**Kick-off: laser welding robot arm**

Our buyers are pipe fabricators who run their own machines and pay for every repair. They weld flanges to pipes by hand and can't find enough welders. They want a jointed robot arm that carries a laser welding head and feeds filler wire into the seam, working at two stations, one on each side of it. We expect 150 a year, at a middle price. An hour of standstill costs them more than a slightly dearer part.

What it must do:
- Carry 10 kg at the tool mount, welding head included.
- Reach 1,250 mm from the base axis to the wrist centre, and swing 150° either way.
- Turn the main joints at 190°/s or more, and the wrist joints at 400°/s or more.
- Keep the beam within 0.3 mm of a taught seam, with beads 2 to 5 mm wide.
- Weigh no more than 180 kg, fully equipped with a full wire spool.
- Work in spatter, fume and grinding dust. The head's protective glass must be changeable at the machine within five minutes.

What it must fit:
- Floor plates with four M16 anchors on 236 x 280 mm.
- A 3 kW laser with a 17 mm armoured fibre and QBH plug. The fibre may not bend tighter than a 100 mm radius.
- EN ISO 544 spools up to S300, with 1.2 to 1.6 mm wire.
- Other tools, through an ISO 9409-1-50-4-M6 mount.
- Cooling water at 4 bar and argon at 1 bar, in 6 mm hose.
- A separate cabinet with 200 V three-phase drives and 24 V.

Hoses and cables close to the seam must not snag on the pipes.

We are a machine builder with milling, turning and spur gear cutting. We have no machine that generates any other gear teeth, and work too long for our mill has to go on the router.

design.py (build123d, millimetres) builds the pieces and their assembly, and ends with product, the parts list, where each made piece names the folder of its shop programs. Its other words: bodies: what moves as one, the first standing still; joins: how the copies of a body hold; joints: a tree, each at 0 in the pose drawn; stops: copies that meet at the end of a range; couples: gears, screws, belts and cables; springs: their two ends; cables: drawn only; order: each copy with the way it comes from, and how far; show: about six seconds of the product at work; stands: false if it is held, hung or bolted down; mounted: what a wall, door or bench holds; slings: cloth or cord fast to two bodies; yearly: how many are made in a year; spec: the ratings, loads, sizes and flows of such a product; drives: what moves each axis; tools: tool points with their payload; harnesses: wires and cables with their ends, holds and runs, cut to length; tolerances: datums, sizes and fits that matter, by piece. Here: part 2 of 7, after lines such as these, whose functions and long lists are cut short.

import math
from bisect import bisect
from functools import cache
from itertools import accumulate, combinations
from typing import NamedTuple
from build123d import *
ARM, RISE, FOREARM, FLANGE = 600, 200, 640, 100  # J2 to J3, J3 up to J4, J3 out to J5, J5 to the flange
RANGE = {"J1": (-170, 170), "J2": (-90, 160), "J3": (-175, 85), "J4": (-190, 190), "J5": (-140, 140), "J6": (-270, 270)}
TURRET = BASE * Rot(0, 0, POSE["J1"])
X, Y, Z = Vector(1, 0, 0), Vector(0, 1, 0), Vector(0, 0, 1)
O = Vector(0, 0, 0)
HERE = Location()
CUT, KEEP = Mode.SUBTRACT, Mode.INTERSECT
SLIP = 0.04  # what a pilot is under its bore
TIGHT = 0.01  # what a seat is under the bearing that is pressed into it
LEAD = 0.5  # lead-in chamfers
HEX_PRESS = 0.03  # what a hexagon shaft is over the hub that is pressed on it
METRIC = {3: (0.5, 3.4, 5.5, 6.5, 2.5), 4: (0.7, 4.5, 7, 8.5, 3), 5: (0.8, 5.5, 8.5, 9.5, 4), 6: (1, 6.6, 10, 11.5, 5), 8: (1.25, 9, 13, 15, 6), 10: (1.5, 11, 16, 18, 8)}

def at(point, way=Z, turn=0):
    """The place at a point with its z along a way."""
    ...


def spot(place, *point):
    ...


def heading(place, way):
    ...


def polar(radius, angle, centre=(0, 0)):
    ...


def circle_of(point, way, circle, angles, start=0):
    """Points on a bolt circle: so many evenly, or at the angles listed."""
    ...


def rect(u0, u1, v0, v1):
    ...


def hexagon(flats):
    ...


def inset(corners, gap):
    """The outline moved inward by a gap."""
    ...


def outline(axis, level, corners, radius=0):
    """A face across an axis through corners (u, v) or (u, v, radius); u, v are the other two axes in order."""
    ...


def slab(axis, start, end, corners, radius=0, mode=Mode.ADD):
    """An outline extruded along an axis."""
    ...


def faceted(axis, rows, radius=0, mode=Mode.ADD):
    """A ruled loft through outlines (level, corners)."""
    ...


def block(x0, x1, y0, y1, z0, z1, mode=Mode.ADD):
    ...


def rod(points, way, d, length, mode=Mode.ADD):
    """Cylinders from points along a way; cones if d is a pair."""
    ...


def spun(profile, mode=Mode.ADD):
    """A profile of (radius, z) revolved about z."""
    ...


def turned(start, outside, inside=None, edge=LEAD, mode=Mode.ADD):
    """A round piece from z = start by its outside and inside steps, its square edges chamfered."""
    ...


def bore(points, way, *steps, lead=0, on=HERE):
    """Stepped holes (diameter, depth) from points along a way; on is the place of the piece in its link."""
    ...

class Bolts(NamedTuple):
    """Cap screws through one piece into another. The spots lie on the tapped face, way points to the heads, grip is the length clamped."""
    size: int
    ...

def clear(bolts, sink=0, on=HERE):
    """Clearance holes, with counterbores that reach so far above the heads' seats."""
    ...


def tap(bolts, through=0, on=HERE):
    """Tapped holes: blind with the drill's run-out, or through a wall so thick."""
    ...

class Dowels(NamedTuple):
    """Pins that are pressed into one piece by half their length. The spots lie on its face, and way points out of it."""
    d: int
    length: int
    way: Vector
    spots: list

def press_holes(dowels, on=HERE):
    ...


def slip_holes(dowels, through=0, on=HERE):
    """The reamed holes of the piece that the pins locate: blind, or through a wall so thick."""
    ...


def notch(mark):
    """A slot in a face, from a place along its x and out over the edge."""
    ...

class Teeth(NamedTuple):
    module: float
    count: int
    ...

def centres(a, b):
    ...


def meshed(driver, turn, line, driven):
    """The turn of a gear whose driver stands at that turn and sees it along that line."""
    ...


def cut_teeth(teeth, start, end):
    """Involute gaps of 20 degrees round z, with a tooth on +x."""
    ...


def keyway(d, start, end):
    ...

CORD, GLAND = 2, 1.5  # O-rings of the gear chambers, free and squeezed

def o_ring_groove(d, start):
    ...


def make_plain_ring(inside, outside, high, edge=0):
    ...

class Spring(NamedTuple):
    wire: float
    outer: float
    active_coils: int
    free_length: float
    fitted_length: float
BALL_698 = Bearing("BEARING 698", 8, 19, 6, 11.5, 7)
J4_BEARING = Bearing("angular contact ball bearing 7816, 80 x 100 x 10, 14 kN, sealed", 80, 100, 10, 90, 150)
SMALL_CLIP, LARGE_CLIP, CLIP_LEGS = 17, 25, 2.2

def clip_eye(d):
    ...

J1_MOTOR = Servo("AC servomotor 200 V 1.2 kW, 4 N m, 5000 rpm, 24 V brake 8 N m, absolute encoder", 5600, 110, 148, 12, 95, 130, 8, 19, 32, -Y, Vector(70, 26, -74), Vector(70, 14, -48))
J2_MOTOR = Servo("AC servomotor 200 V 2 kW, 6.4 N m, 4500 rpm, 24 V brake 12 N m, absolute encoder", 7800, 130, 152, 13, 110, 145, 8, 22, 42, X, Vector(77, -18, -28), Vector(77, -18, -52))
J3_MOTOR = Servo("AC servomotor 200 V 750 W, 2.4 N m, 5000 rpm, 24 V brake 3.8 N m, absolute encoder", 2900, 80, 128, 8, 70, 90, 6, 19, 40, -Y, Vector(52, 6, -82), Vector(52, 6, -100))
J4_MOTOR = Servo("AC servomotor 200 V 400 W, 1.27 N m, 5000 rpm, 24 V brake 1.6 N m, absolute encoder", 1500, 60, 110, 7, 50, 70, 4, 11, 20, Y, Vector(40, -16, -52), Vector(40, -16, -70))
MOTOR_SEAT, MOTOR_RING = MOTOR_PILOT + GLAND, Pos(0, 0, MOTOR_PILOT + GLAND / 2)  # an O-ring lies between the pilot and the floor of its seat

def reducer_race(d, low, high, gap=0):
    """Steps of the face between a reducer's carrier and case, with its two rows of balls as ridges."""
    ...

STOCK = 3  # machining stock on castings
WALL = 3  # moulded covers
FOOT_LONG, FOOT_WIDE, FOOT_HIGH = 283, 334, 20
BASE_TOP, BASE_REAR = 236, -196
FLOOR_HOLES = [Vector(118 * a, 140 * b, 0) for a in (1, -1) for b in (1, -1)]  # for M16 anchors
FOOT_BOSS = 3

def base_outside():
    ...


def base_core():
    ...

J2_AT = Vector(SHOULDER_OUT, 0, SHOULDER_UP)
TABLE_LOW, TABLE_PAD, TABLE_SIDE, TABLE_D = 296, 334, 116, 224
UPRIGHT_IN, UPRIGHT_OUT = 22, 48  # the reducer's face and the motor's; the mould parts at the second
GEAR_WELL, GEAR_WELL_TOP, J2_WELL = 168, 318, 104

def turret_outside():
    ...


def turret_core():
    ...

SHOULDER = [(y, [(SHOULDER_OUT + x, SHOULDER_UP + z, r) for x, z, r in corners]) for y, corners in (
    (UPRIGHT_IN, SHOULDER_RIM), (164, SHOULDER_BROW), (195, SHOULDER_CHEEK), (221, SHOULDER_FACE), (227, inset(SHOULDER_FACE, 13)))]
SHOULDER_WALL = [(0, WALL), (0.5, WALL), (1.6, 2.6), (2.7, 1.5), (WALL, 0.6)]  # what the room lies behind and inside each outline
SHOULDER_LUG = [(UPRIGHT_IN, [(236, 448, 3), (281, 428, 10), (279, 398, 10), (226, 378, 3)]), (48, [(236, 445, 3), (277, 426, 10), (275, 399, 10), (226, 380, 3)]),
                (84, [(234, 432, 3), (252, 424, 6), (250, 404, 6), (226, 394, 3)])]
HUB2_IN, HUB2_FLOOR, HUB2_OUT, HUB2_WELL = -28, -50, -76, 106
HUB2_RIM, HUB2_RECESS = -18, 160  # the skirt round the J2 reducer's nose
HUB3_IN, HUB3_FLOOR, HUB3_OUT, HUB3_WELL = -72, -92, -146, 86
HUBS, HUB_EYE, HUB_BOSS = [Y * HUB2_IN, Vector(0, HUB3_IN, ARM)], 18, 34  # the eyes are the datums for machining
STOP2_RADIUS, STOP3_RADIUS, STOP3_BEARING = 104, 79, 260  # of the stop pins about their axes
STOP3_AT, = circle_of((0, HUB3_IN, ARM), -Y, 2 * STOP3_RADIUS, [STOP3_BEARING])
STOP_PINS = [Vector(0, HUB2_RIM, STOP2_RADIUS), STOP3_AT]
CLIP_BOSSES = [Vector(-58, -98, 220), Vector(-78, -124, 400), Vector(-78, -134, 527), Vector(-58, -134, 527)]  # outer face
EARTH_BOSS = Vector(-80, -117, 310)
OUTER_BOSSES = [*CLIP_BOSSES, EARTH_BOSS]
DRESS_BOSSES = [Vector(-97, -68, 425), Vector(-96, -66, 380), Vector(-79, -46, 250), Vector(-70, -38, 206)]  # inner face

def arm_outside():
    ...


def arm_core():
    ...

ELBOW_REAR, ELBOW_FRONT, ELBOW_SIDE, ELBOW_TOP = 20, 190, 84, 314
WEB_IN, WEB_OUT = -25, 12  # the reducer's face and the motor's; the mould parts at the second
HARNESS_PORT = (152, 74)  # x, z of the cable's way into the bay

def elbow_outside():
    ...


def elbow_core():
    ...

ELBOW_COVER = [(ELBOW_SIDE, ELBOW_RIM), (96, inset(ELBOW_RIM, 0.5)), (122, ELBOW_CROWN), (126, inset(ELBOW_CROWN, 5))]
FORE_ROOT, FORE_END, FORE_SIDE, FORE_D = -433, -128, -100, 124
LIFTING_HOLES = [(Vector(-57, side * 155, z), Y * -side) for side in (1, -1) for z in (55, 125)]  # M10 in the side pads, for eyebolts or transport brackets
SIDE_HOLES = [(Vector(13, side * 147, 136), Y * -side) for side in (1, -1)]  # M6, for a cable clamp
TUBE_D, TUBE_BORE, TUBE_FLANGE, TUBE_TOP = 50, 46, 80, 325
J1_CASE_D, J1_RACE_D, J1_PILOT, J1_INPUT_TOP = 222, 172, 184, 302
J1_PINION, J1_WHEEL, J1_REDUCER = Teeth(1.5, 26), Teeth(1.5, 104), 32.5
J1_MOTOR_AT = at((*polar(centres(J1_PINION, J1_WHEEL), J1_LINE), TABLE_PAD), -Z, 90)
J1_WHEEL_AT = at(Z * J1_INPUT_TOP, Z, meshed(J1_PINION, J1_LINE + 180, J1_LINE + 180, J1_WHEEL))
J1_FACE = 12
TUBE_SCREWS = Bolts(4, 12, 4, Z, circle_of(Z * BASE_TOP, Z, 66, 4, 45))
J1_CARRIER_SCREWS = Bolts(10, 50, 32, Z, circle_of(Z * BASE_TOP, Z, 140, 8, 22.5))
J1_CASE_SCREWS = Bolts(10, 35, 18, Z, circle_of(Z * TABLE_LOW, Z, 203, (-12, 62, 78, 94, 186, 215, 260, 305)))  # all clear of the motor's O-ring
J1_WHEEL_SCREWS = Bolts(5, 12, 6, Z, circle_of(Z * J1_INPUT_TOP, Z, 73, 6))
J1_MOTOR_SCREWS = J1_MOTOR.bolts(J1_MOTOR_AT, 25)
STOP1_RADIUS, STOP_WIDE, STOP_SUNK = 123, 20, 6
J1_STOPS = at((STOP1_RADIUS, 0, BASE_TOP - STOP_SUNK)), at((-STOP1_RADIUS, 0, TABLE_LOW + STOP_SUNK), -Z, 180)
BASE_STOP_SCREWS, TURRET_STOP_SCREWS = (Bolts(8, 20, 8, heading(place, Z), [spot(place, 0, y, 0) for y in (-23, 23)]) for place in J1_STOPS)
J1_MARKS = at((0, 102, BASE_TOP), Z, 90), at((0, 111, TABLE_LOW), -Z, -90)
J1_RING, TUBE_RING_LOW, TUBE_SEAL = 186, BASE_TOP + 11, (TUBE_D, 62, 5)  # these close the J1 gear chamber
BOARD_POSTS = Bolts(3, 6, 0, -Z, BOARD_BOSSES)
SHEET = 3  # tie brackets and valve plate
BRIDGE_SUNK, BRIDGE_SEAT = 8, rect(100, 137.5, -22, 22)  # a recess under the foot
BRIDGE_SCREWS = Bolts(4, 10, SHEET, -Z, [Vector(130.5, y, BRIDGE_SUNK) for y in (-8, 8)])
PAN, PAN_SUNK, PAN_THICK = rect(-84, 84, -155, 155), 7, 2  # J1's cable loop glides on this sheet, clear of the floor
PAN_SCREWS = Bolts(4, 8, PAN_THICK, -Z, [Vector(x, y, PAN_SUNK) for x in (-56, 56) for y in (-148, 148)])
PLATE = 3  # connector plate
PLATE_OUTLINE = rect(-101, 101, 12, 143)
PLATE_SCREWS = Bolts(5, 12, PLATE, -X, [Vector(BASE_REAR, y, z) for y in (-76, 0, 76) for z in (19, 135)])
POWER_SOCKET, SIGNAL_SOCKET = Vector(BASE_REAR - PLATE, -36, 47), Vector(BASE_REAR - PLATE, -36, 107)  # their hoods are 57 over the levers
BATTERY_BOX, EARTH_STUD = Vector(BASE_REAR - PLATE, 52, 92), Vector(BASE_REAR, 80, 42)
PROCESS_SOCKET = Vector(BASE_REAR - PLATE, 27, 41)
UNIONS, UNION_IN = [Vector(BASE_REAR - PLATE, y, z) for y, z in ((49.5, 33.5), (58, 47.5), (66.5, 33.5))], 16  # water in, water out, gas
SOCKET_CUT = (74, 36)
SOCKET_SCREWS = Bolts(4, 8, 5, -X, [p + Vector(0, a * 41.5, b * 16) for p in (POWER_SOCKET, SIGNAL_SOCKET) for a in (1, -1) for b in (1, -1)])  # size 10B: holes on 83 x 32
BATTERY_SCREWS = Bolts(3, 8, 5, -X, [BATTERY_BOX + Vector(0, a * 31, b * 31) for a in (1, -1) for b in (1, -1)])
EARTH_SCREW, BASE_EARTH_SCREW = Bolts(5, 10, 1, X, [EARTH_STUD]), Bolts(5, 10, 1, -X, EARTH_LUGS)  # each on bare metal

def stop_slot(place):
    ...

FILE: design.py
@cache
def make_base():
    with BuildPart() as base:
        add(base_outside())
        add(base_core(), mode=CUT)
        block(BASE_REAR, 200, -200, 200, 0, BASE_TOP, KEEP)
        bore([p + Z * (FOOT_HIGH + FOOT_BOSS) for p in FLOOR_HOLES], -Z, (32, 2), (18, FOOT_HIGH + FOOT_BOSS))
        bore(Z * BASE_TOP, -Z, (TUBE_D, 30), lead=LEAD)
        tap(J1_CARRIER_SCREWS, through=30)
        stop_slot(J1_STOPS[0])
        notch(J1_MARKS[0])
        for size, holes in ((10, LIFTING_HOLES), (6, SIDE_HOLES)):
            for mouth, way in holes:
                bore(mouth, way, (size, 22))
        slab("z", 0, PAN_SUNK, inset(PAN, -1), 11, CUT)
        slab("z", 0, BRIDGE_SUNK, BRIDGE_SEAT, 6.5, CUT)
        for bolts in (TUBE_SCREWS, BASE_STOP_SCREWS, PAN_SCREWS, BOARD_POSTS, BRIDGE_SCREWS):
            tap(bolts)
        for bolts in (BASE_EARTH_SCREW, PLATE_SCREWS):
            tap(bolts, through=14)
    return base.part


@cache
def make_cable_pan():
    with BuildPart() as pan:
        slab("z", PAN_SUNK - PAN_THICK, PAN_SUNK, PAN, 10)
        clear(PAN_SCREWS)
    return pan.part


def screw_pockets(bolts, depth):
    """A moulded cover's drafted pockets for its screw heads."""
    d = METRIC[bolts.size][3] + 1
    rod([p + bolts.way * bolts.grip for p in bolts.spots], bolts.way, (d, d + depth / 25), depth, CUT)


def screw_bosses(bolts, depth):
    """The walls round those pockets, taken out of the cover's room."""
    d = METRIC[bolts.size][3] + 5
    rod(bolts.spots, bolts.way, (d, d + depth / 25), depth, CUT)


def cover(outside, room):
    with BuildPart() as shell:
        add(outside)
        add(room, mode=CUT)
    return shell.part


def hollowed(rows):
    """The rows of the room inside a faceted cover."""
    last = rows[-1][0] - WALL
    return [(min(level, last - 3) if k < len(rows) - 1 else last, inset(corners, WALL)) for k, (level, corners) in enumerate(rows)]


@cache
def make_connector_plate():
    with BuildPart() as plate:
        slab("x", BASE_REAR - PLATE, BASE_REAR, PLATE_OUTLINE, 6)
        for p in (POWER_SOCKET, SIGNAL_SOCKET):
            slab("x", p.X, BASE_REAR, rect(p.Y - SOCKET_CUT[0] / 2, p.Y + SOCKET_CUT[0] / 2, p.Z - SOCKET_CUT[1] / 2, p.Z + SOCKET_CUT[1] / 2), 2, CUT)
        bore(BATTERY_BOX, X, (18, PLATE))
        bore(PROCESS_SOCKET, X, (20.5, PLATE))
        bore(UNIONS, X, (12, PLATE))  # M12 x 1
        clear(PLATE_SCREWS)
        for bolts in (SOCKET_SCREWS, BATTERY_SCREWS, EARTH_SCREW):
            tap(bolts, through=PLATE)
    return plate.part


@cache
def make_socket_nut():
    with BuildPart() as nut:
        slab("z", 0, 4, hexagon(24))
        bore(O, Z, (20, 4))
    return nut.part


@cache
def make_hose_union():
    with BuildPart() as union:
        turned(-UNION_IN, [(10.5, 2 - UNION_IN), (12, 10), (10.5, 13)], edge=0)
        slab("z", 0, 4, hexagon(14))
        bore(Z * 13, -Z, (6, 12), (4, 17), (6, 13 + UNION_IN))
    return union.part


@cache
def make_heavy_socket():
    with BuildPart() as socket:
        slab("z", 0, 5, rect(-46.5, 46.5, -21.5, 21.5), 4)
        slab("z", 5, 28, rect(-36.5, 36.5, -21.5, 21.5), 4)
        slab("z", 12, 28, rect(-33, 33, -18, 18), 2, CUT)
        block(-29, 29, -14, 14, -10, 24)  # the insert
        bore([Vector(7 * i - 24.5, 5 * j - 10, 24) for i in range(8) for j in range(5)], -Z, (2.5, 6))
        rod([Vector(x, y, 18) for x in (-20, 20) for y in (-24, 21)], Y, 5, 3)  # locking pins
        bore([Vector(a * 41.5, b * 16, 0) for a in (1, -1) for b in (1, -1)], Z, (4.5, 5))
    return socket.part


CELL_SPOTS = [Vector(a * 8.5, b * 8.5, 3) for a in (1, -1) for b in (1, -1)]
BATTERY_DEEP = 54
BATTERY_LID_SCREWS = Bolts(3, 10, 4, -X, [BATTERY_BOX + Vector(-BATTERY_DEEP, y, 0) for y in (-21, 21)])


@cache
def make_battery_box():
    with BuildPart() as box:
        slab("z", 0, 5, rect(-36, 36, -36, 36), 5)
        slab("z", 5, BATTERY_DEEP, rect(-26, 26, -24, 24), 8)
        rod(O, -Z, 14, 8)
        bore(CELL_SPOTS, Z, (14.8, BATTERY_DEEP))
        clear(BATTERY_SCREWS, on=at(BATTERY_BOX, -X))
        tap(BATTERY_LID_SCREWS, on=at(BATTERY_BOX, -X))
    return box.part


@cache
def make_battery_lid():
    with BuildPart() as lid:
        slab("z", BATTERY_DEEP, BATTERY_DEEP + 4, rect(-26, 26, -24, 24), 8)
        clear(BATTERY_LID_SCREWS, on=at(BATTERY_BOX, -X))
    return lid.part


@cache
def make_cell():
    with BuildPart() as cell:
        turned(0, [(14.3, 49.3), (5, 50.5)], edge=0)
    return cell.part


def strip(path, thick, start, end, axis="y"):
    """A bent strip along a middle line of corners, its inside radii one thickness."""
    points = [Vector(*p) for p in path]
    normals = [Z.cross((b - a).normalized()) for a, b in zip(points, points[1:])]
    sides = []
    for side in (1, -1):
        row = []
        for p, a, b in zip(points, normals[:1] + normals, normals + normals[-1:]):
            q, turn = p + (a + b) * (side * thick / 2 / (1 + a.dot(b))), a.cross(b).Z * side
            row.append((q.X, q.Y, 0 if abs(turn) < 1e-6 else thick if turn > 0 else 2 * thick))
        sides += row[::side]
    slab(axis, start, end, sides)


BRIDGE_TIE = Vector(90, 0, 69)
BRIDGE_PATH, BRIDGE_WIDE = [(137, BRIDGE_SUNK - SHEET / 2), (115.5, BRIDGE_SUNK - SHEET / 2), (115.5, 85), (70, 85)], 30


@cache
def make_base_tie_bridge():
    with BuildPart() as bridge:
        strip(BRIDGE_PATH, SHEET, -BRIDGE_WIDE / 2, BRIDGE_WIDE / 2)
        clear(BRIDGE_SCREWS)
        bore([BRIDGE_TIE + X * x for x in (-11, 11)], Z, (9, 20))
    return bridge.part


@cache
def make_cable_tube():
    with BuildPart() as tube:
        turned(BASE_TOP - 6, [(TUBE_D - SLIP, BASE_TOP), (TUBE_FLANGE - SLIP, BASE_TOP + 4), (TUBE_D + 2.8, TUBE_RING_LOW), (TUBE_D, TUBE_TOP)], [(TUBE_BORE, TUBE_TOP)])
        clear(TUBE_SCREWS)
    return tube.part


@cache
def make_j1_carrier():
    with BuildPart() as carrier:
        turned(BASE_TOP, reducer_race(J1_RACE_D, BASE_TOP + 4, 290), [(TUBE_FLANGE, TUBE_RING_LOW - 2), (TUBE_D + 2 * GLAND, TUBE_RING_LOW + 2.8), (TUBE_D + 0.4, 252), *reducer_race(68, 252, 290, 0.1)], 0)
        clear(J1_CARRIER_SCREWS, sink=25)
    return carrier.part


@cache
def make_j1_case():
    with BuildPart() as case:
        turned(BASE_TOP + 4, [(J1_CASE_D, 274), (J1_CASE_D - 4, TABLE_LOW), (J1_PILOT - 3 * SLIP, TABLE_LOW + 3)],
               [*reducer_race(J1_RACE_D, BASE_TOP + 4, 290, 0.1), (J1_RACE_D + 2, TABLE_LOW + 3)], 0.8)
        o_ring_groove(J1_RING, TABLE_LOW - GLAND)
        tap(J1_CASE_SCREWS)
    return case.part


@cache
def make_j1_input():
    with BuildPart() as sun:
        turned(252.1, [*reducer_race(68, 252, 290)[:-1], (68, 292), (84, J1_INPUT_TOP), (60 - SLIP, J1_INPUT_TOP + 4)], [(54, J1_INPUT_TOP + 4)])
        tap(J1_WHEEL_SCREWS, through=10)
    return sun.part


@cache
def make_j1_centre_gear():
    with BuildPart() as gear:
        turned(0, [(J1_WHEEL.tip, J1_FACE)], [(60, J1_FACE)])
        clear(J1_WHEEL_SCREWS, sink=6, on=J1_WHEEL_AT)
        cut_teeth(J1_WHEEL, 0, J1_FACE)
    return gear.part


J1_PINION_TEETH, J1_PINION_SET = (19, 32), 13


@cache
def make_j1_pinion():
    with BuildPart() as gear:
        turned(7, [(34, J1_PINION_TEETH[0]), (J1_PINION.tip, J1_PINION_TEETH[1])], [(J1_MOTOR.shaft, J1_PINION_TEETH[1])])
        keyway(J1_MOTOR.shaft, 7, J1_PINION_TEETH[1])
        bore(Z * J1_PINION_SET, Y, (5, 20))
        cut_teeth(J1_PINION, *J1_PINION_TEETH)
    return gear.part


# ================================================================ turret and J2
# J2 and J3 each stop with a steel pin, pressed into the arm, on thick urethane pads at the ends of a dowelled steel block
PIN_D, PIN_LONG, PIN_SUNK, ARC_PAD = 20, 60, 34, (18, 24)


class ArcStop(NamedTuple):
    """The block that fills what a pin's swing leaves of its circle; the pin meets a pad 2 degrees past each end."""
    place: Location
    radius: float
    swing: tuple
    high: float

    @property
    def ends(self):
        gap = 2 + math.degrees(math.asin(PIN_D / 2 / self.radius))
        return max(self.swing) + gap, min(self.swing) + 360 - gap

    @property
    def pads(self):
        return [Rot(0, 0, end) * at((self.radius, side * ARC_PAD[0], self.high - ARC_PAD[1] / 2), Y * -side) for end, side in zip(self.ends, (1, -1))]

    def spots(self, back):
        turn = math.degrees((ARC_PAD[0] + back) / self.radius)
        return [spot(self.place, *polar(self.radius, end + side * turn), 0) for end, side in zip(self.ends, (1, -1))]


@cache
def make_arc_stop(axis):
    stop = ARC_STOPS[axis]
    with BuildPart() as arc:
        turned(0, [(2 * stop.radius + STOP_WIDE, stop.high)], [(2 * stop.radius - STOP_WIDE, stop.high)], 0)
        for pad in stop.pads:
            split(bisect_by=Plane(pad), keep=Keep.BOTTOM)
        clear(STOP_SCREWS[axis], sink=stop.high, on=stop.place)
        slip_holes(STOP_DOWELS[axis], through=stop.high, on=stop.place)
    return arc.part


ARC_STOPS = {"J2": ArcStop(at(J2_AT + Y * UPRIGHT_IN, -Y), STOP2_RADIUS, tuple(90 - q for q in RANGE["J2"]), 36),
             "J3": ArcStop(at(Y * WEB_IN, -Y), STOP3_RADIUS, tuple(STOP3_BEARING + q for q in RANGE["J3"]), 43)}
STOP_SCREWS = {axis: Bolts(8, 30, 15, -Y, stop.spots(11)) for axis, stop in ARC_STOPS.items()}
STOP_DOWELS = {axis: Dowels(10, 30, -Y, stop.spots(28)) for axis, stop in ARC_STOPS.items()}

# The J2 reducer is 67 long. Its hold flange lies in the turret and its nose in the arm's hub, so that only the bolt flange stands between them
J2_CASE_D, J2_FLANGE, J2_RACE_D, J2_PILOT, J2_REDUCER = 183, UPRIGHT_IN - HUB2_RIM - 2, 140, 126, 121
J2_TAIL_D, J2_TAIL = 112, 17
J2_MOTOR_AT = at(J2_AT + Y * UPRIGHT_OUT, -Y, 180)
J2_REDUCER_AT = at(J2_AT + Y * UPRIGHT_IN, -Y)
J2_CARRIER_AT = at(Y * UPRIGHT_IN, -Y)  # on the lower arm
J2_MOTOR_SCREWS = J2_MOTOR.bolts(J2_MOTOR_AT, 25)
J2_CASE_SCREWS = Bolts(6, 30, 17, -Y, circle_of(J2_REDUCER_AT.position, -Y, 169, 16, 11.25))
J2_MARKS = at(J2_AT + Vector(94, UPRIGHT_IN, 0), -Y), at((HUB2_RECESS / 2 - 2, HUB2_RIM, 0), Y)
COVER_POST = 100
SHOULDER_POSTS = Bolts(4, 8, 0, Y, [Vector(68, UPRIGHT_OUT, 418), Vector(132, UPRIGHT_OUT, 370)])
SHOULDER_SCREWS = Bolts(4, 10, WALL, Y, [p + Y * COVER_POST for p in SHOULDER_POSTS.spots])
SPOOL_PLATE = 8
SPOOL_PLATE_SCREWS = Bolts(8, 25, SPOOL_PLATE, Y, [Vector(x, TABLE_SIDE, 310) for x in (-116, -92, -22)])
TIE_WIDE = 16
J2_PORTS = [(J2_AT + Y * 35 + way * radius, way) for radius, bearing in ((103.5, 108), (100.5, -16)) for way in [X.rotate(Axis.Y, -bearing)]]  # each behind a hole in the cover
SHOULDER_VENT = Vector(110, SHOULDER[-1][0], 442)
NIPPLES = {"J1": (Vector(-68, -32, 325), Z), "J2": J2_PORTS[0]}
OUTLETS = {"J1": (Vector(0, 68, 330), Z), "J2": J2_PORTS[1]}  # unplugged while greasing
TURRET_TIE_PATH, TURRET_TIE_HOLES = [(0, SHEET / 2), (-41.5, SHEET / 2), (-41.5, 30)], (-8, -20)
TURRET_TIE_AT = at((*polar(66, -125), 326), Z, -125)  # beside the tube's mouth
TABLE_CLIP = at((40, -64, 326), Z, 25)
TURRET_TIE_SCREWS = Bolts(4, 10, SHEET, Z, [spot(TURRET_TIE_AT, x, 0, 0) for x in TURRET_TIE_HOLES])
# The fibre's sleeve ends in a rubber cuff, which a clamp squeezes onto sleeve and fibre. It turns with the turret, on the side away from the spool
FIBRE_D, FIBRE_SLEEVE_D, CUFF_D, CUFF_LONG = 17, 40, 46, 44
STAY_THICK, STAY_SEAT = 6, 325
STAY_CLIP = at((2, -192, STAY_SEAT), -Z, 50)
STAY_PLAN = [(-67, -78), (-35, -78), (-35, -104), (16, -203), (-10, -203), (-67, -104)]
STAY_SCREWS = Bolts(6, 16, STAY_THICK, Z, [Vector(x, -88, STAY_SEAT) for x in (-59, -43)])
CUFF_AT = TURRET * STAY_CLIP * at(clip_eye(CUFF_D), -Y)  # its z points along the fibre, toward the head


def grease_way(port, depth):
    mouth, way = port
    bore(mouth + way * 3, -way, (6, 11), (5, 3 + depth))


@cache
def make_turret():
    with BuildPart() as turret:
        add(turret_outside())
        add(turret_core(), mode=CUT)
        block(-200, 300, -200, TABLE_SIDE, TABLE_LOW, 600, KEEP)
        block(-200, 0, -200, 200, TABLE_PAD, 600, CUT)
        rod(J2_REDUCER_AT.position, -Y, 231, 2 * STOCK, CUT)
        slab("y", UPRIGHT_OUT, 60, [(20, 384), (118, 384), (118, 334, 11), (300, 334), (300, 600), (20, 600)], mode=CUT)
        slab("z", TURRET_TIE_AT.position.Z, TABLE_PAD, [tuple(spot(TURRET_TIE_AT, *p, 0))[:2] for p in rect(-66, 8, -10, 10)], 6.5, CUT)
        bore(Z * TABLE_LOW, Z, (J1_PILOT, 3.5), (GEAR_WELL, GEAR_WELL_TOP - TABLE_LOW), (TUBE_SEAL[1], GEAR_WELL_TOP - TABLE_LOW + 6), (TUBE_D + 4, 37), lead=LEAD)
        bore(J1_MOTOR_AT.position, -Z, (J1_MOTOR.pilot, MOTOR_SEAT), (46, 33.5), lead=LEAD)
        bore(J2_REDUCER_AT.position, Y, (J2_PILOT, 4.5), (J2_TAIL_D + 4, J2_TAIL + 1), lead=LEAD)
        bore(J2_MOTOR_AT.position, -Y, (J2_MOTOR.pilot, MOTOR_SEAT), (J2_WELL, UPRIGHT_OUT - UPRIGHT_IN), lead=LEAD)
        clear(J1_CASE_SCREWS, sink=22)
        tap(J1_MOTOR_SCREWS._replace(spots=J1_MOTOR_SCREWS.spots[:1]), through=20)
        tap(J1_MOTOR_SCREWS._replace(spots=J1_MOTOR_SCREWS.spots[1:]))
        stop_slot(J1_STOPS[1])
        press_holes(STOP_DOWELS["J2"])
        notch(J1_MARKS[1])
        notch(J2_MARKS[0])
        for bolts in (TURRET_STOP_SCREWS, J2_MOTOR_SCREWS, J2_CASE_SCREWS, STOP_SCREWS["J2"], SHOULDER_POSTS, SPOOL_PLATE_SCREWS):
            tap(bolts)
        bore(spot(TABLE_CLIP, -11, 0, 0), Z, (44, 8))
        slab("z", STAY_SEAT, TABLE_PAD, rect(-70, -30, -135, -76), 6.5, CUT)
        tap(STAY_SCREWS)
        tap(TURRET_TIE_SCREWS, through=10)
        tap(clip_screws([TABLE_CLIP]), through=10)
        bore(NIPPLES["J1"][0] + Z * 8, -Z, (12, 8), (6, 18))
        grease_way(OUTLETS["J1"], 14)
        for port in J2_PORTS:
            grease_way(port, 50)
    return turret.part


@cache
def make_turret_tie_bracket():
    with BuildPart() as bracket:
        strip(TURRET_TIE_PATH, SHEET, -TIE_WIDE / 2, TIE_WIDE / 2)
        clear(TURRET_TIE_SCREWS, on=TURRET_TIE_AT)
    return bracket.part


@cache
def make_sleeve_stay():
    with BuildPart() as stay:
        slab("z", STAY_SEAT, STAY_SEAT + STAY_THICK, STAY_PLAN, 6)
        clear(STAY_SCREWS)
        tap(clip_screws([STAY_CLIP]), through=STAY_THICK)
    return stay.part


@cache
def make_sleeve_cuff():
    with BuildPart() as cuff:
        turned(-CUFF_LONG / 2, [(CUFF_D, 10), ((CUFF_D, FIBRE_D + 9), CUFF_LONG / 2)], [(FIBRE_SLEEVE_D, 0), (FIBRE_D, CUFF_LONG / 2)])
    return cuff.part


def reducer_case(outside, race_d, pilot, screws, place):
    long = outside[-1][1]
    with BuildPart() as case:
        turned(-4, [(pilot - SLIP, 0), *outside], [(pilot - 12, 2), *reducer_race(race_d, 2, long, 0.1)], 0.8)
        o_ring_groove(pilot + CORD, 0)
        clear(screws, sink=long, on=place)
    return case.part


def reducer_carrier(race_d, long, face, gear, pilot, screws, place, back=2.5, tail=()):
    with BuildPart() as carrier:
        turned(back, [*tail, *reducer_race(race_d, 2, long), (race_d - 2, face), (pilot - SLIP, face + 4)], [(gear + 0.1, face - 4), (0, face + 4)], 0)
        tap(screws, on=place)
    return carrier.part


def reducer_input(motor, gear, end):
    """The input gear's sleeve, keyed on the motor's shaft."""
    with BuildPart() as pinion:
        turned(8, [(gear, end)])
        bore(Z * 8, Z, (motor.shaft, motor.reach - 8), lead=LEAD)
        keyway(motor.shaft, 8, motor.reach)
    return pinion.part


J2_LONG = UPRIGHT_IN - HUB2_IN
J2_ARM_SCREWS = Bolts(10, 40, HUB2_IN - HUB2_FLOOR, -Y, circle_of(Y * HUB2_IN, -Y, 84, 12))
HUB2_PILOT, HUB3_PILOT = 56, 40


@cache
def make_j2_case():
    return reducer_case([(J2_CASE_D, J2_FLANGE), (HUB2_RECESS - 4, J2_LONG - 2)], J2_RACE_D, J2_PILOT, J2_CASE_SCREWS, J2_REDUCER_AT)


@cache
def make_j2_carrier():
    return reducer_carrier(J2_RACE_D, J2_LONG - 2, J2_LONG, 36, HUB2_PILOT, J2_ARM_SCREWS, J2_CARRIER_AT, -J2_TAIL, [(J2_TAIL_D, 2.5)])


@cache
def make_j2_input():
    return reducer_input(J2_MOTOR, 36, UPRIGHT_OUT - HUB2_IN - 4.1)


SHOULDER_HOLES = [*((mouth + way * out, -way, 10) for (mouth, way), out in zip(J2_PORTS, (21, 38))), (SHOULDER_VENT + Y * 3, -Y, 6)]
SHOULDER_NOTCHES = [  # for the upright's foot and the motor's cables
    [(10, [(20, 320), (196, 320), (236, 384), (60, 530), (20, 530)]), (54, [(20, 320), (192, 322), (232, 384), (60, 526), (20, 526)])],
    [(10, rect(20, 120, 320, 500)), (116, rect(20, 112, 322, 492))]]


@cache
def shoulder_cover_outside():
    with BuildPart() as outside:
        faceted("y", SHOULDER)
        faceted("y", SHOULDER_LUG)
        screw_pockets(SHOULDER_SCREWS, 90)
    return outside.part


@cache
def shoulder_cover_room():
    with BuildPart() as room:
        faceted("y", [(y - drop, inset(corners, gap)) for (y, corners), (drop, gap) in zip(SHOULDER, SHOULDER_WALL)])
        faceted("y", hollowed(SHOULDER_LUG))
        screw_bosses(SHOULDER_SCREWS, 90 + WALL)
        rod(SHOULDER_SCREWS.spots, Y, 5, WALL)
        for rows in SHOULDER_NOTCHES:
            faceted("y", rows)
    return room.part


@cache
def make_shoulder_cover():
    with BuildPart() as shell:
        add(cover(shoulder_cover_outside(), shoulder_cover_room()))
        for mouth, way, d in SHOULDER_HOLES:
            bore(mouth, way, (d, 18))
    return shell.part


# ================================================================ lower arm
J3_ARM_SCREWS = Bolts(8, 35, HUB3_IN - HUB3_FLOOR, -Y, circle_of((0, HUB3_IN, ARM), -Y, 66, 10))
CAP = 8  # hub caps
CAP2_AT, CAP3_AT, CAP2_D, CAP3_D = at(Y * HUB2_OUT, -Y), at((0, HUB3_OUT, ARM), -Y), 130, 110
CAP2_SCREWS = Bolts(4, 16, CAP, -Y, circle_of(CAP2_AT.position, -Y, CAP2_D - 11, 4, 45))
CAP3_SCREWS = Bolts(4, 16, CAP, -Y, circle_of(CAP3_AT.position, -Y, CAP3_D - 11, 4, 45))
ARM_EARTH_SCREW = Bolts(5, 10, 1, -Y, [EARTH_BOSS])  # on bare metal
# The cable bracket stands out from the arm on two links. Its upright fends the fibre off the elbow's harness loop, and a split block clamps the fibre at its foot
GUIDE_THICK, GUIDE_FACE, GUIDE_ROOT = 5, -36, CLIP_BOSSES[2].Y
GUIDE_FOOT = (-88, 515, 539)  # x of its end, and its two edges
GUIDE_PATH = [(GUIDE_FOOT[0], GUIDE_ROOT - GUIDE_THICK / 2), (GUIDE_FACE - GUIDE_THICK / 2, GUIDE_ROOT - GUIDE_THICK / 2), (GUIDE_FACE - GUIDE_THICK / 2, GUIDE_ROOT - 3 * GUIDE_THICK)]
GUIDE_PLAN = [(GUIDE_PATH[2][1], GUIDE_FOOT[1], 0), (-160, GUIDE_FOOT[1]), (-176, 534), (-255, 538), (-255, 503), (-297, 503), (-297, 556), (-303, 570), (-318, 664, 8), (-294, 668, 8), (-277, 574, 12),
              (-215, 571), (-215, 590), (-192, 590), (-176, 570), (-161, 569), (-161, GUIDE_FOOT[2]), (GUIDE_PATH[2][1], GUIDE_FOOT[2], 0)]
GUIDE_WINDOW = [(-178, 541), (-252, 545), (-252, 559), (-178, 556)]
FIBRE_CLAMP = (40, 48, 14)  # each half: wide, long, thick
FIBRE_CLAMP_AT, FIBRE_CLAMP_HOLES, FIBRE_NIP = at((GUIDE_FACE + FIBRE_CLAMP[2], -276, 528), X), [X * -13.5, X * 13.5], 0.4
FIBRE_CLAMP_SCREWS = Bolts(5, 35, 2 * FIBRE_CLAMP[2], X, [spot(FIBRE_CLAMP_AT, p - Z * FIBRE_CLAMP[2]) for p in FIBRE_CLAMP_HOLES])
GUIDE_SCREWS = Bolts(6, 16, GUIDE_THICK, -Y, CLIP_BOSSES[2:])
ARM_CLIPS = [at((15, HUB2_OUT - CAP, 30), -Y, 10), at(CLIP_BOSSES[0], -Y, 195), at(CLIP_BOSSES[1], -Y, 180)]
GUIDE_CLIP = at((GUIDE_FACE, -205, 580), X, -130)  # its eye lies by the J3 axis, so that the loop to the elbow turns about it


# On the mast the fibre slides through a flared eye, which is wide enough for its plug
EYE_BORE, EYE_D, EYE_WIDE, EYE_FOOT, EYE = 28, 36, 20, 8, Vector(-27, 0, 18)
LIMITER_SEAT, LIMITER_PRESS = 10.5, 0.08  # a knurled sleeve in the foot takes the screw's preload


def eye_screw(place):
    return Bolts(6, 16, EYE_FOOT, heading(place, Z), [place.position])


@cache
def make_fibre_eye():
    left, right, corner = EYE.X - EYE_D / 2, EYE.X + EYE_D / 2, EYE_D / 2 - 1
    with BuildPart() as eye:
        slab("y", -EYE_WIDE / 2, EYE_WIDE / 2, [(8, 0), (8, EYE_FOOT, 2), (right, EYE_FOOT, 3.5), (right, EYE_D, corner), (left, EYE_D, corner), (left, 0, corner)])
        for side in (Y, -Y):
            bore(EYE + side * (EYE_WIDE / 2), -side, (EYE_BORE, EYE_WIDE / 2), lead=2)
        bore(O, Z, (LIMITER_SEAT, EYE_FOOT))
    return eye.part


def clip_screws(places, length=10):
    return Bolts(6, length, CLIP_LEGS, heading(places[0], Z), [p.position for p in places])


@cache
def make_lower_arm():
    with BuildPart() as arm:
        add(arm_outside())
        add(arm_core(), mode=CUT)
        block(-120, 120, HUB2_RIM, 10, -120, 150, CUT)
        rod((0, HUB2_IN, 0), Y, HUB2_RECESS, 30, CUT)
        rod((0, HUB3_IN, ARM), Y, 116, 5, CUT)
        rod(STOP3_AT, Y, 42, 5, CUT)
        bore(STOP_PINS, -Y, (PIN_D, PIN_SUNK), lead=LEAD)
        notch(J2_MARKS[1])
        notch(J3_MARKS[1])
        rod(DRESS_BOSSES, Y, 14, 4, CUT)
        rod(OUTER_BOSSES, -Y, 20, 4, CUT)
        for place, d, well, depth in ((CAP2_AT, CAP2_D, HUB2_WELL, HUB2_FLOOR - HUB2_OUT), (CAP3_AT, CAP3_D, HUB3_WELL, HUB3_FLOOR - HUB3_OUT)):
            bore(place.position - Y * 5, Y, (d + 10, 5), (well, 5 + depth))
            rod(place.position + Y * depth, -Y, HUB_BOSS, STOCK)
        bore(HUBS, -Y, (HUB_EYE, 30))
        bore((0, HUB2_IN, 0), -Y, (HUB2_PILOT, 5), lead=LEAD)
        bore((0, HUB3_IN, ARM), -Y, (HUB3_PILOT, 5), lead=LEAD)
        clear(J2_ARM_SCREWS)
        clear(J3_ARM_SCREWS)
        for bolts in (CAP2_SCREWS, CAP3_SCREWS, GUIDE_SCREWS):
            tap(bolts)
        tap(clip_screws(ARM_CLIPS[1:3]), through=24)
        tap(ARM_EARTH_SCREW, through=24)
        bore(DRESS_BOSSES, -Y, (5, 20))
    return arm.part


@cache
def make_core_plug(d):
    with BuildPart() as plug:  # its barb springs out behind the wall
        turned(-3, [((d - 1, d + 3), 0), (d + 1, 7)], [(d - 8, 3), (0, 7)], 0)
    return plug.part


def hub_cap(d, screws, place, *clips):
    with BuildPart() as cap:
        rod(O, Z, d, CAP)
        clear(screws, on=place)
        for clip in clips:
            tap(clip_screws([clip]), through=CAP, on=place)
    return cap.part


@cache
def make_j2_hub_cap():
    return hub_cap(CAP2_D, CAP2_SCREWS, CAP2_AT, ARM_CLIPS[0])


@cache
def make_j3_hub_cap():
    return hub_cap(CAP3_D, CAP3_SCREWS, CAP3_AT)


@cache
def make_cable_bracket():
    with BuildPart() as bracket:
        strip(GUIDE_PATH, GUIDE_THICK, *GUIDE_FOOT[1:], "z")
        slab("x", GUIDE_FACE - GUIDE_THICK, GUIDE_FACE, GUIDE_PLAN, 4)
        slab("x", GUIDE_FACE - GUIDE_THICK, GUIDE_FACE, GUIDE_WINDOW, 4, CUT)
        clear(GUIDE_SCREWS)
        for bolts in (FIBRE_CLAMP_SCREWS, clip_screws([GUIDE_CLIP])):
            tap(bolts, through=GUIDE_THICK)
    return bracket.part


@cache
def make_fibre_clamp_half():
    """One of two like halves, which close face to face and nip the fibre's armour; the fibre runs along y."""
    wide, long, thick = FIBRE_CLAMP
    with BuildPart() as half:
        slab("y", -long / 2, long / 2, [(-wide / 2, 0), (-wide / 2, -thick, 3), (wide / 2, -thick, 3), (wide / 2, 0)])
        rod(Y * -long, Y, FIBRE_D - FIBRE_NIP, 2 * long, CUT)
        bore(FIBRE_CLAMP_HOLES, -Z, (METRIC[FIBRE_CLAMP_SCREWS.size][1], thick))
    return half.part


# ================================================================ elbow, J3 and J4
J4_AT = Z * RISE
J3_CASE_D, J3_RACE_D, J3_PILOT, J3_REDUCER = 133, 100, 104, 126
J3_LONG = WEB_IN - HUB3_IN
J3_MOTOR_AT, J3_REDUCER_AT = at(Y * WEB_OUT, -Y, 90), at(Y * WEB_IN, -Y)
J3_CARRIER_AT = at((0, WEB_IN, ARM), -Y)  # on the lower arm
J3_MOTOR_SCREWS = J3_MOTOR.bolts(J3_MOTOR_AT, 20)
J3_CASE_SCREWS = Bolts(5, 30, 18, -Y, circle_of(Y * WEB_IN, -Y, 121, 16, 11.25))
J3_MARKS = J3_REDUCER_AT * Rot(0, 0, -20) * Pos(70, 0, 0), at(HUBS[1], Y, 20) * Pos(51, 0, 0)

# The J4 train: motor pinion, wheel and pinion on a countershaft, hollow output gear
J4_PINION, J4_WHEEL, J4_COUNTER, J4_GEAR = Teeth(0.8, 12, 0.3), Teeth(0.8, 96, -0.3), Teeth(1, 14, 0.3), Teeth(1, 108, -0.3)
COUNTER_LINE, MOTOR4_LINE = -69, -50  # seen along +x, from +y toward +z
COUNTER = polar(centres(J4_COUNTER, J4_GEAR), COUNTER_LINE, (0, RISE))
MOTOR4 = polar(centres(J4_PINION, J4_WHEEL), MOTOR4_LINE, COUNTER)
GEAR_FLOOR, MOTOR4_FACE, GEAR_BACK, GEAR_ROOF = 38, 50, -6, 6  # x of the chamber's floor, the motor's flange, the cover's back and its inside
WHEEL4_TEETH, SCISSOR_TEETH, GEAR4_TEETH, COUNTER_TEETH = (8, 16), (19, 23), (23, 37), (18.5, 37.5)
COUNTER_HEX, WHEEL4_NOSE = 9, 5
COUNTER_AT = at((0, *COUNTER), X, COUNTER_LINE + 180)
# The output gear is split. Springs turn its halves against each other with 20 N m, so that they hold both flanks of the pinion
SCISSOR_TURN = math.degrees(1.8 * J4_GEAR.backlash / (J4_GEAR.module * J4_GEAR.count))
J4_GEAR_AT, SCISSOR_AT = (at(J4_AT, X, meshed(J4_COUNTER, COUNTER_LINE + 180, COUNTER_LINE + 180, J4_GEAR) + side * SCISSOR_TURN) for side in (-1, 1))
SCISSOR_SPRING, SPRING_CIRCLE, SPRING_POCKET = Spring(1, 5.5, 8, 18, 14), 90, (8.5, 2.8)
SPRING_SEATS = [Rot(0, 0, 22.5 + 45 * k) * Pos(SPRING_CIRCLE / 2, 0, GEAR4_TEETH[0]) for k in range(8)]
SCISSOR_PIN = X * (SPRING_CIRCLE / 2)  # a pin through both halves holds their teeth in line while the countershaft goes in
CIRCLIP_GROOVE, CIRCLIP_THICK = 37.5, 1.75  # DIN 471
PRELOAD_RING = 3  # it is ground to suit at assembly, so that the gear's screws preload the two bearings, which stand back to back
J4_SEATS = (GEAR_FLOOR + PRELOAD_RING, ELBOW_FRONT - 14)
J4_SHAFT_AT = at(J4_AT, X)
J4_MOTOR_AT = at((MOTOR4_FACE, *MOTOR4), -X)
J4_PINION_AT = J4_MOTOR_AT * Rot(0, 0, -meshed(J4_WHEEL, COUNTER_LINE + 180, MOTOR4_LINE, J4_PINION))
SHAFT4_END, SHAFT4_HEAD, SHAFT4_BORE, SHAFT4_PILOT, HUB4_D, HUB4_BORE = FOREARM + FORE_ROOT, 88, 62, 70, 40, 34
RING4_D, RING4_END, J4_SEAL = 160, 205, (SHAFT4_HEAD, 110, 12)

NEEDLE_D, NEEDLE_SEAT, BALL_SEAT = 8, 11.97, BALL_698.outside - TIGHT
NEEDLE_PLAY = 0.03  # drawn cups run on journals of full size, h5; their roller circles are F8
# Two flared bushes keep cables, hoses and wire liner off the steel at the narrow places of the J4 bore
BUSH_BORE, BUSH_LONG, BUSH_PRESS = 32, GEAR_FLOOR - GEAR_BACK + 3, 0.08
BORE_BUSHES = [at(J4_AT + X * x, -X) for x in (GEAR_BACK + 1, SHAFT4_END - 8)]

J4_MOTOR_SCREWS = Bolts(4, 20, MOTOR4_FACE - GEAR_FLOOR, -X, J4_MOTOR.bolts(J4_MOTOR_AT, 0, (45, 135, 315)).spots)
J4_PINION_SCREW = Bolts(3, 30, 23, -X, [spot(J4_MOTOR_AT, 0, 0, J4_MOTOR.reach)])
J4_GEAR_SCREWS = Bolts(4, 20, 12, -X, circle_of(J4_AT + X * GEAR_FLOOR, X, 71, 8))
J4_RING_SCREWS = Bolts(5, 20, 9, X, circle_of(J4_AT + X * ELBOW_FRONT, X, 140, 6, 30))
FOREARM_SCREWS = Bolts(6, 25, 11, -X, circle_of(X * FORE_ROOT, X, 49, 8, 22.5))
GEAR_COVER = [(-62, 150), (-62, 243), (-21, 267), (38, 265), (83, 228), (83, 77), (-18, 77), (-32, 100)]
GEAR_COVER_SCREWS = Bolts(5, 30, 20, -X, [Vector(ELBOW_REAR, y, z) for y, z in ((-50, 241), (32, 258), (74, 222), (75, 160), (-52, 152), (-12, 85))])
GEAR_DOWELS = Dowels(5, 16, -X, [Vector(ELBOW_REAR, 72, 195), Vector(ELBOW_REAR, -41, 136)])
J4_MARKS = at((0, RING4_D / 2 - 12, RING4_END), Z, 90), at((FORE_ROOT, 0, FORE_D / 2 - 5), -X, -90)
ELBOW_COVER_SCREWS = Bolts(4, 10, WALL, Y, [Vector(x, ELBOW_SIDE, z) for x, z in ((62, 212), (158, 178), (118, 212))])
MOTOR_COVER_SCREWS = Bolts(4, 10, WALL, Y, [Vector(x, WEB_OUT, z) for x, z in ((-54, 8), (10, -54), (68, 10))])
ELBOW_TOP_SCREW = Bolts(6, 10, 0, Z, [Vector(160, 0, 299)])  # closes a spare thread
ELBOW_FRONT_HOLE = Vector(ELBOW_FRONT, 60, 114)  # M8, for equipment
MAST_AT, MAST_SIDE, MAST_WALL, MAST_HIGH, MAST_FOOT, MAST_CAP = Vector(90, 16, ELBOW_TOP), 35, 2, 298, 8, 8
MAST_SCREWS = Bolts(6, 20, MAST_FOOT, Z, [Vector(x, y, ELBOW_TOP) for x, y in ((80, -12), (122, -12), (122, 24))])
MAST_EYE = at((118, -14, ELBOW_TOP + MAST_FOOT + MAST_HIGH), -Z, -120)
BRACKET = 5  # feeder bracket
FEEDER_BRACKET_SCREWS = Bolts(6, 16, BRACKET, -X, [Vector(GEAR_BACK, y, z) for y, z in ((-23, 120), (-20, 101), (18, 95))])
ELBOW_TIE_PATH, ELBOW_TIE_HOLES = [(0, SHEET / 2), (-49.5, SHEET / 2), (-49.5, 26)], (-7, -18)
ELBOW_TIE_AT = at((GEAR_BACK, 38, 185), -X, 180)  # where the wrist's cables leave the elbow cover
ELBOW_TIE_SCREWS = Bolts(4, 10, SHEET, -X, [spot(ELBOW_TIE_AT, x, 0, 0) for x in ELBOW_TIE_HOLES])
NIPPLES |= {"J3": (Vector(0, -8, -67.6), -Z), "J4": (Vector(GEAR_BACK, 0, 242), -X)}
OUTLETS |= {"J3": (Vector(-69, -14, 0), -X), "J4": (Vector(GEAR_BACK, 45, 128), -X)}


@cache
def make_j3_case():
    return reducer_case([(J3_CASE_D, J3_LONG - 3)], J3_RACE_D, J3_PILOT, J3_CASE_SCREWS, J3_REDUCER_AT)


@cache
def make_j3_carrier():
    return reducer_carrier(J3_RACE_D, J3_LONG - 3, J3_LONG, 30, HUB3_PILOT, J3_ARM_SCREWS, J3_CARRIER_AT)


@cache
def make_j3_input():
    return reducer_input(J3_MOTOR, 30, WEB_OUT - HUB3_IN - 4.1)


def chamber(x0, x1, circles, blend):
    """A gear chamber across x: circles (centre, diameter) run together."""
    with BuildSketch(Plane.YZ.offset(x0)) as room:
        for (a, first), (b, second) in combinations(circles, 2):
            gap, r1, r2 = math.dist(a, b), first / 2 + blend, second / 2 + blend
            if 2 * gap < first + second:
                line, spread = math.degrees(math.atan2(b[1] - a[1], b[0] - a[0])), math.degrees(math.acos((gap**2 + r1**2 - r2**2) / (2 * gap * r1)))
                left, right = polar(r1, line + spread, a), polar(r1, line - spread, a)
                add(outline("z", 0, [a, right, b, left]))
                with Locations(left, right):
                    Circle(blend, mode=CUT)
        for centre, d in circles:
            with Locations(centre):
                Circle(d / 2)
    extrude(room.sketch, x1 - x0, mode=CUT)


@cache
def make_elbow_housing():
    with BuildPart() as housing:
        add(elbow_outside())
        add(elbow_core(), mode=CUT)
        block(-100, ELBOW_FRONT, -100, ELBOW_SIDE, -100, ELBOW_TOP, KEEP)
        block(0, ELBOW_REAR, -100, 100, 76, 330, CUT)
        slab("y", -60, WEB_IN, rect(-100, 100, -100, 92), 20, CUT)
        slab("y", WEB_OUT, 20, [(-100, -100), (150, -100), (150, 46), (14, 46), (14, 100), (-100, 100)], mode=CUT)
        slab("y", 14, ELBOW_SIDE, rect(MOTOR4_FACE, 75, 70, 149), 8.5, CUT)
        bore(J4_AT + X * ELBOW_FRONT, -X, (J4_BEARING.outside, 14), (95, 17), lead=LEAD)
        chamber(ELBOW_REAR, GEAR_FLOOR, [((0, RISE), J4_GEAR.tip + 4), (COUNTER, 24)], 3)
        bore(J4_AT + X * GEAR_FLOOR, X, (J4_BEARING.outside - TIGHT, PRELOAD_RING + J4_BEARING.width), (95, 15), lead=LEAD)
        bore((ELBOW_REAR, *MOTOR4), X, (J4_MOTOR.pilot, MOTOR4_FACE - ELBOW_REAR))
        bore((GEAR_FLOOR, *COUNTER), X, (NEEDLE_SEAT, 10.5), lead=LEAD)
        bore(J3_REDUCER_AT.position, Y, (J3_PILOT, 4.5), lead=LEAD)
        bore(J3_MOTOR_AT.position, -Y, (J3_MOTOR.pilot, MOTOR_SEAT), (J3_MOTOR.pilot - 6, WEB_OUT - WEB_IN), lead=LEAD)
        bore((HARNESS_PORT[0], -40, HARNESS_PORT[1]), Y, (30, 55))
        press_holes(GEAR_DOWELS)
        clear(J4_MOTOR_SCREWS, sink=GEAR_FLOOR - ELBOW_REAR)
        press_holes(STOP_DOWELS["J3"])
        notch(J3_MARKS[0])
        for bolts in (J3_MOTOR_SCREWS, J3_CASE_SCREWS, STOP_SCREWS["J3"], J4_RING_SCREWS, GEAR_COVER_SCREWS, ELBOW_COVER_SCREWS, MOTOR_COVER_SCREWS, MAST_SCREWS, ELBOW_TOP_SCREW):
            tap(bolts)
        bore(ELBOW_TOP_SCREW.spots, Z, (13, 12))
        bore(ELBOW_FRONT_HOLE, -X, (8, 10))
        bore(NIPPLES["J3"][0] - Z, Z, (6, 9), (5, 39))
        grease_way(OUTLETS["J3"], 40)
    return housing.part


@cache
def make_j4_gear_cover():
    with BuildPart() as lid:
        slab("x", GEAR_BACK, ELBOW_REAR, GEAR_COVER, 8)
        chamber(GEAR_ROOF, ELBOW_REAR, [((0, RISE), J4_GEAR.tip + 4), (COUNTER, J4_WHEEL.tip + 4), (MOTOR4, 22)], 3)
        bore((GEAR_ROOF, *MOTOR4), -X, (10, 4))
        bore((GEAR_ROOF, *COUNTER), -X, (BALL_SEAT, 7), (14, 8.5), lead=LEAD)
        bore(J4_AT + X * GEAR_ROOF, -X, (52, 8), (HUB4_D + 3, GEAR_ROOF - GEAR_BACK), lead=LEAD)
        slip_holes(GEAR_DOWELS)
        clear(GEAR_COVER_SCREWS, sink=6)
        tap(FEEDER_BRACKET_SCREWS)
        tap(ELBOW_TIE_SCREWS)
        bore([NIPPLES["J4"][0], OUTLETS["J4"][0]], X, (6, GEAR_ROOF - GEAR_BACK))
    return lid.part


@cache
def make_elbow_tie_bracket():
    with BuildPart() as bracket:
        strip(ELBOW_TIE_PATH, SHEET, -6, 6)
        clear(ELBOW_TIE_SCREWS, on=ELBOW_TIE_AT)
    return bracket.part


@cache
def make_j4_seal_ring():
    with BuildPart() as ring:
        turned(ELBOW_FRONT - 3.9, [(J4_BEARING.outside - SLIP, ELBOW_FRONT), (RING4_D, RING4_END - 3), ((RING4_D, RING4_D - 6), RING4_END)], [(94, ELBOW_FRONT + 3), (J4_SEAL[1], RING4_END)])
        clear(J4_RING_SCREWS, sink=7, on=J4_SHAFT_AT)
        notch(J4_MARKS[0])
    return ring.part


@cache
def make_j4_shaft():
    with BuildPart() as shaft:
        turned(GEAR_FLOOR, [(J4_BEARING.bore, ELBOW_FRONT - 4), (SHAFT4_HEAD, SHAFT4_END), (SHAFT4_PILOT - SLIP, SHAFT4_END + 3)],
               [(SHAFT4_BORE, SHAFT4_END - 8), (HUB4_BORE, SHAFT4_END + 3)])
        bore([p + Vector(FOREARM + 3, 0, RISE) for p in FOREARM_SCREWS.spots], -X, (6.6, 11), on=J4_SHAFT_AT)
        tap(J4_GEAR_SCREWS, on=J4_SHAFT_AT)
    return shaft.part


def spring_pockets(side, turn=HERE):
    """Each spring lies half in either gear, and bears on one end of each pocket."""
    with BuildSketch(*(Plane(turn * seat * Pos(0, side * 0.25, 0)) for seat in SPRING_SEATS)) as pockets:
        RectangleRounded(SPRING_POCKET[0], SCISSOR_SPRING.fitted_length + 0.5, 1.6)
    extrude(pockets.sketch, side * SPRING_POCKET[1], mode=CUT)
    bore(SCISSOR_PIN, Z, (4, GEAR4_TEETH[0] + 6))


@cache
def make_j4_gear():
    groove = SCISSOR_TEETH[0] - 0.05
    with BuildPart() as gear:
        turned(GEAR_BACK + 1, [(HUB4_D, GEAR4_TEETH[0]), (J4_GEAR.tip, GEAR4_TEETH[1]), (87, GEAR_FLOOR), (SHAFT4_BORE - SLIP, GEAR_FLOOR + 3)], [(HUB4_BORE, GEAR_FLOOR + 3)])
        spun(rect(CIRCLIP_GROOVE / 2, HUB4_D, groove - CIRCLIP_THICK - 0.1, groove), CUT)
        clear(J4_GEAR_SCREWS, sink=5, on=J4_GEAR_AT)
        spring_pockets(1)
        cut_teeth(J4_GEAR, *GEAR4_TEETH)
    return gear.part


@cache
def make_j4_scissor_gear():
    with BuildPart() as gear:
        turned(SCISSOR_TEETH[0], [(J4_GEAR.tip, SCISSOR_TEETH[1])], [(HUB4_D + SLIP, SCISSOR_TEETH[1])], 0.3)
        clear(J4_GEAR_SCREWS, sink=10, on=J4_GEAR_AT)
        spring_pockets(-1, Rot(0, 0, -2 * SCISSOR_TURN))
        cut_teeth(J4_GEAR, *SCISSOR_TEETH)
    return gear.part


@cache
def make_circlip():
    with BuildPart() as clip:
        rod(O, Z, CIRCLIP_GROOVE + 8.8, CIRCLIP_THICK)
        rod(circle_of(O, Z, CIRCLIP_GROOVE + 6, (-15, 15)), Z, 6, CIRCLIP_THICK)
        bore(circle_of(O, Z, CIRCLIP_GROOVE + 6, (-15, 15)), Z, (2.5, CIRCLIP_THICK))
        bore(O, Z, (CIRCLIP_GROOVE + 0.02, CIRCLIP_THICK))
        block(0, HUB4_D, -2.8, 2.8, 0, CIRCLIP_THICK, CUT)
    return clip.part


@cache
def make_j4_bore_bush():
    with BuildPart() as bush:
        turned(-BUSH_LONG, [(HUB4_BORE + BUSH_PRESS, 0), (38, 3)], [(BUSH_BORE, -1), ((BUSH_BORE, 33), 1.5), ((33, 36), 3)], 0.3)
    return bush.part


def make_j4_preload_ring():
    return make_plain_ring(J4_BEARING.bore + 0.1, 87, PRELOAD_RING, 0.3)


@cache
def make_j4_countershaft():
    with BuildPart() as shaft:
        turned(-1, [(7.98, WHEEL4_TEETH[1]), (11.8, COUNTER_TEETH[0]), (J4_COUNTER.tip, COUNTER_TEETH[1]), (NEEDLE_D, 47.5)], edge=0.3)
        slab("z", WHEEL4_NOSE, WHEEL4_TEETH[1], hexagon(COUNTER_HEX + HEX_PRESS))
        cut_teeth(J4_COUNTER, *COUNTER_TEETH)
    return shaft.part


@cache
def make_j4_wheel():
    with BuildPart() as gear:
        turned(WHEEL4_NOSE, [(11.4, WHEEL4_NOSE + 0.5), (18, WHEEL4_TEETH[0]), (J4_WHEEL.tip, WHEEL4_TEETH[1])], [(COUNTER_HEX + 0.2, WHEEL4_TEETH[1])], 0.3)
        slab("z", WHEEL4_NOSE, WHEEL4_TEETH[1], hexagon(COUNTER_HEX), mode=CUT)
        cut_teeth(J4_WHEEL, *WHEEL4_TEETH)
    return gear.part


PINION4_TEETH = (33, 43)


@cache
def make_j4_pinion():
    with BuildPart() as gear:
        turned(5.5, [(22, 24), (7.8, PINION4_TEETH[0]), (J4_PINION.tip, PINION4_TEETH[1])], [(J4_MOTOR.shaft, J4_MOTOR.reach), (3.2, PINION4_TEETH[1])], 0.3)
        slab("z", 5.5, J4_MOTOR.reach, rect(0, 8.6, -2, 2), 1.6, CUT)  # blind keyway, end-milled
        cut_teeth(J4_PINION, *PINION4_TEETH)
    return gear.part


COVERS_GAP = [(ELBOW_SIDE - 4, rect(46, 92, 44, 80)), (119, rect(48, 89, 46, 77))]  # the J3 cables' way from one cover into the other


@cache
def elbow_cover_outside():
    with BuildPart() as outside:
        faceted("y", ELBOW_COVER, 7)
        screw_pockets(ELBOW_COVER_SCREWS, 42)
    return outside.part


@cache
def elbow_cover_room():
    with BuildPart() as room:
        faceted("y", hollowed(ELBOW_COVER), 4)
        screw_bosses(ELBOW_COVER_SCREWS, 44)
        rod(ELBOW_COVER_SCREWS.spots, Y, 5, WALL)
        faceted("y", COVERS_GAP)
        faceted("y", [(ELBOW_SIDE - 4, rect(15, 50, 170, 200)), (114, rect(15, 48, 173, 197))])  # for the wrist cables
    return room.part
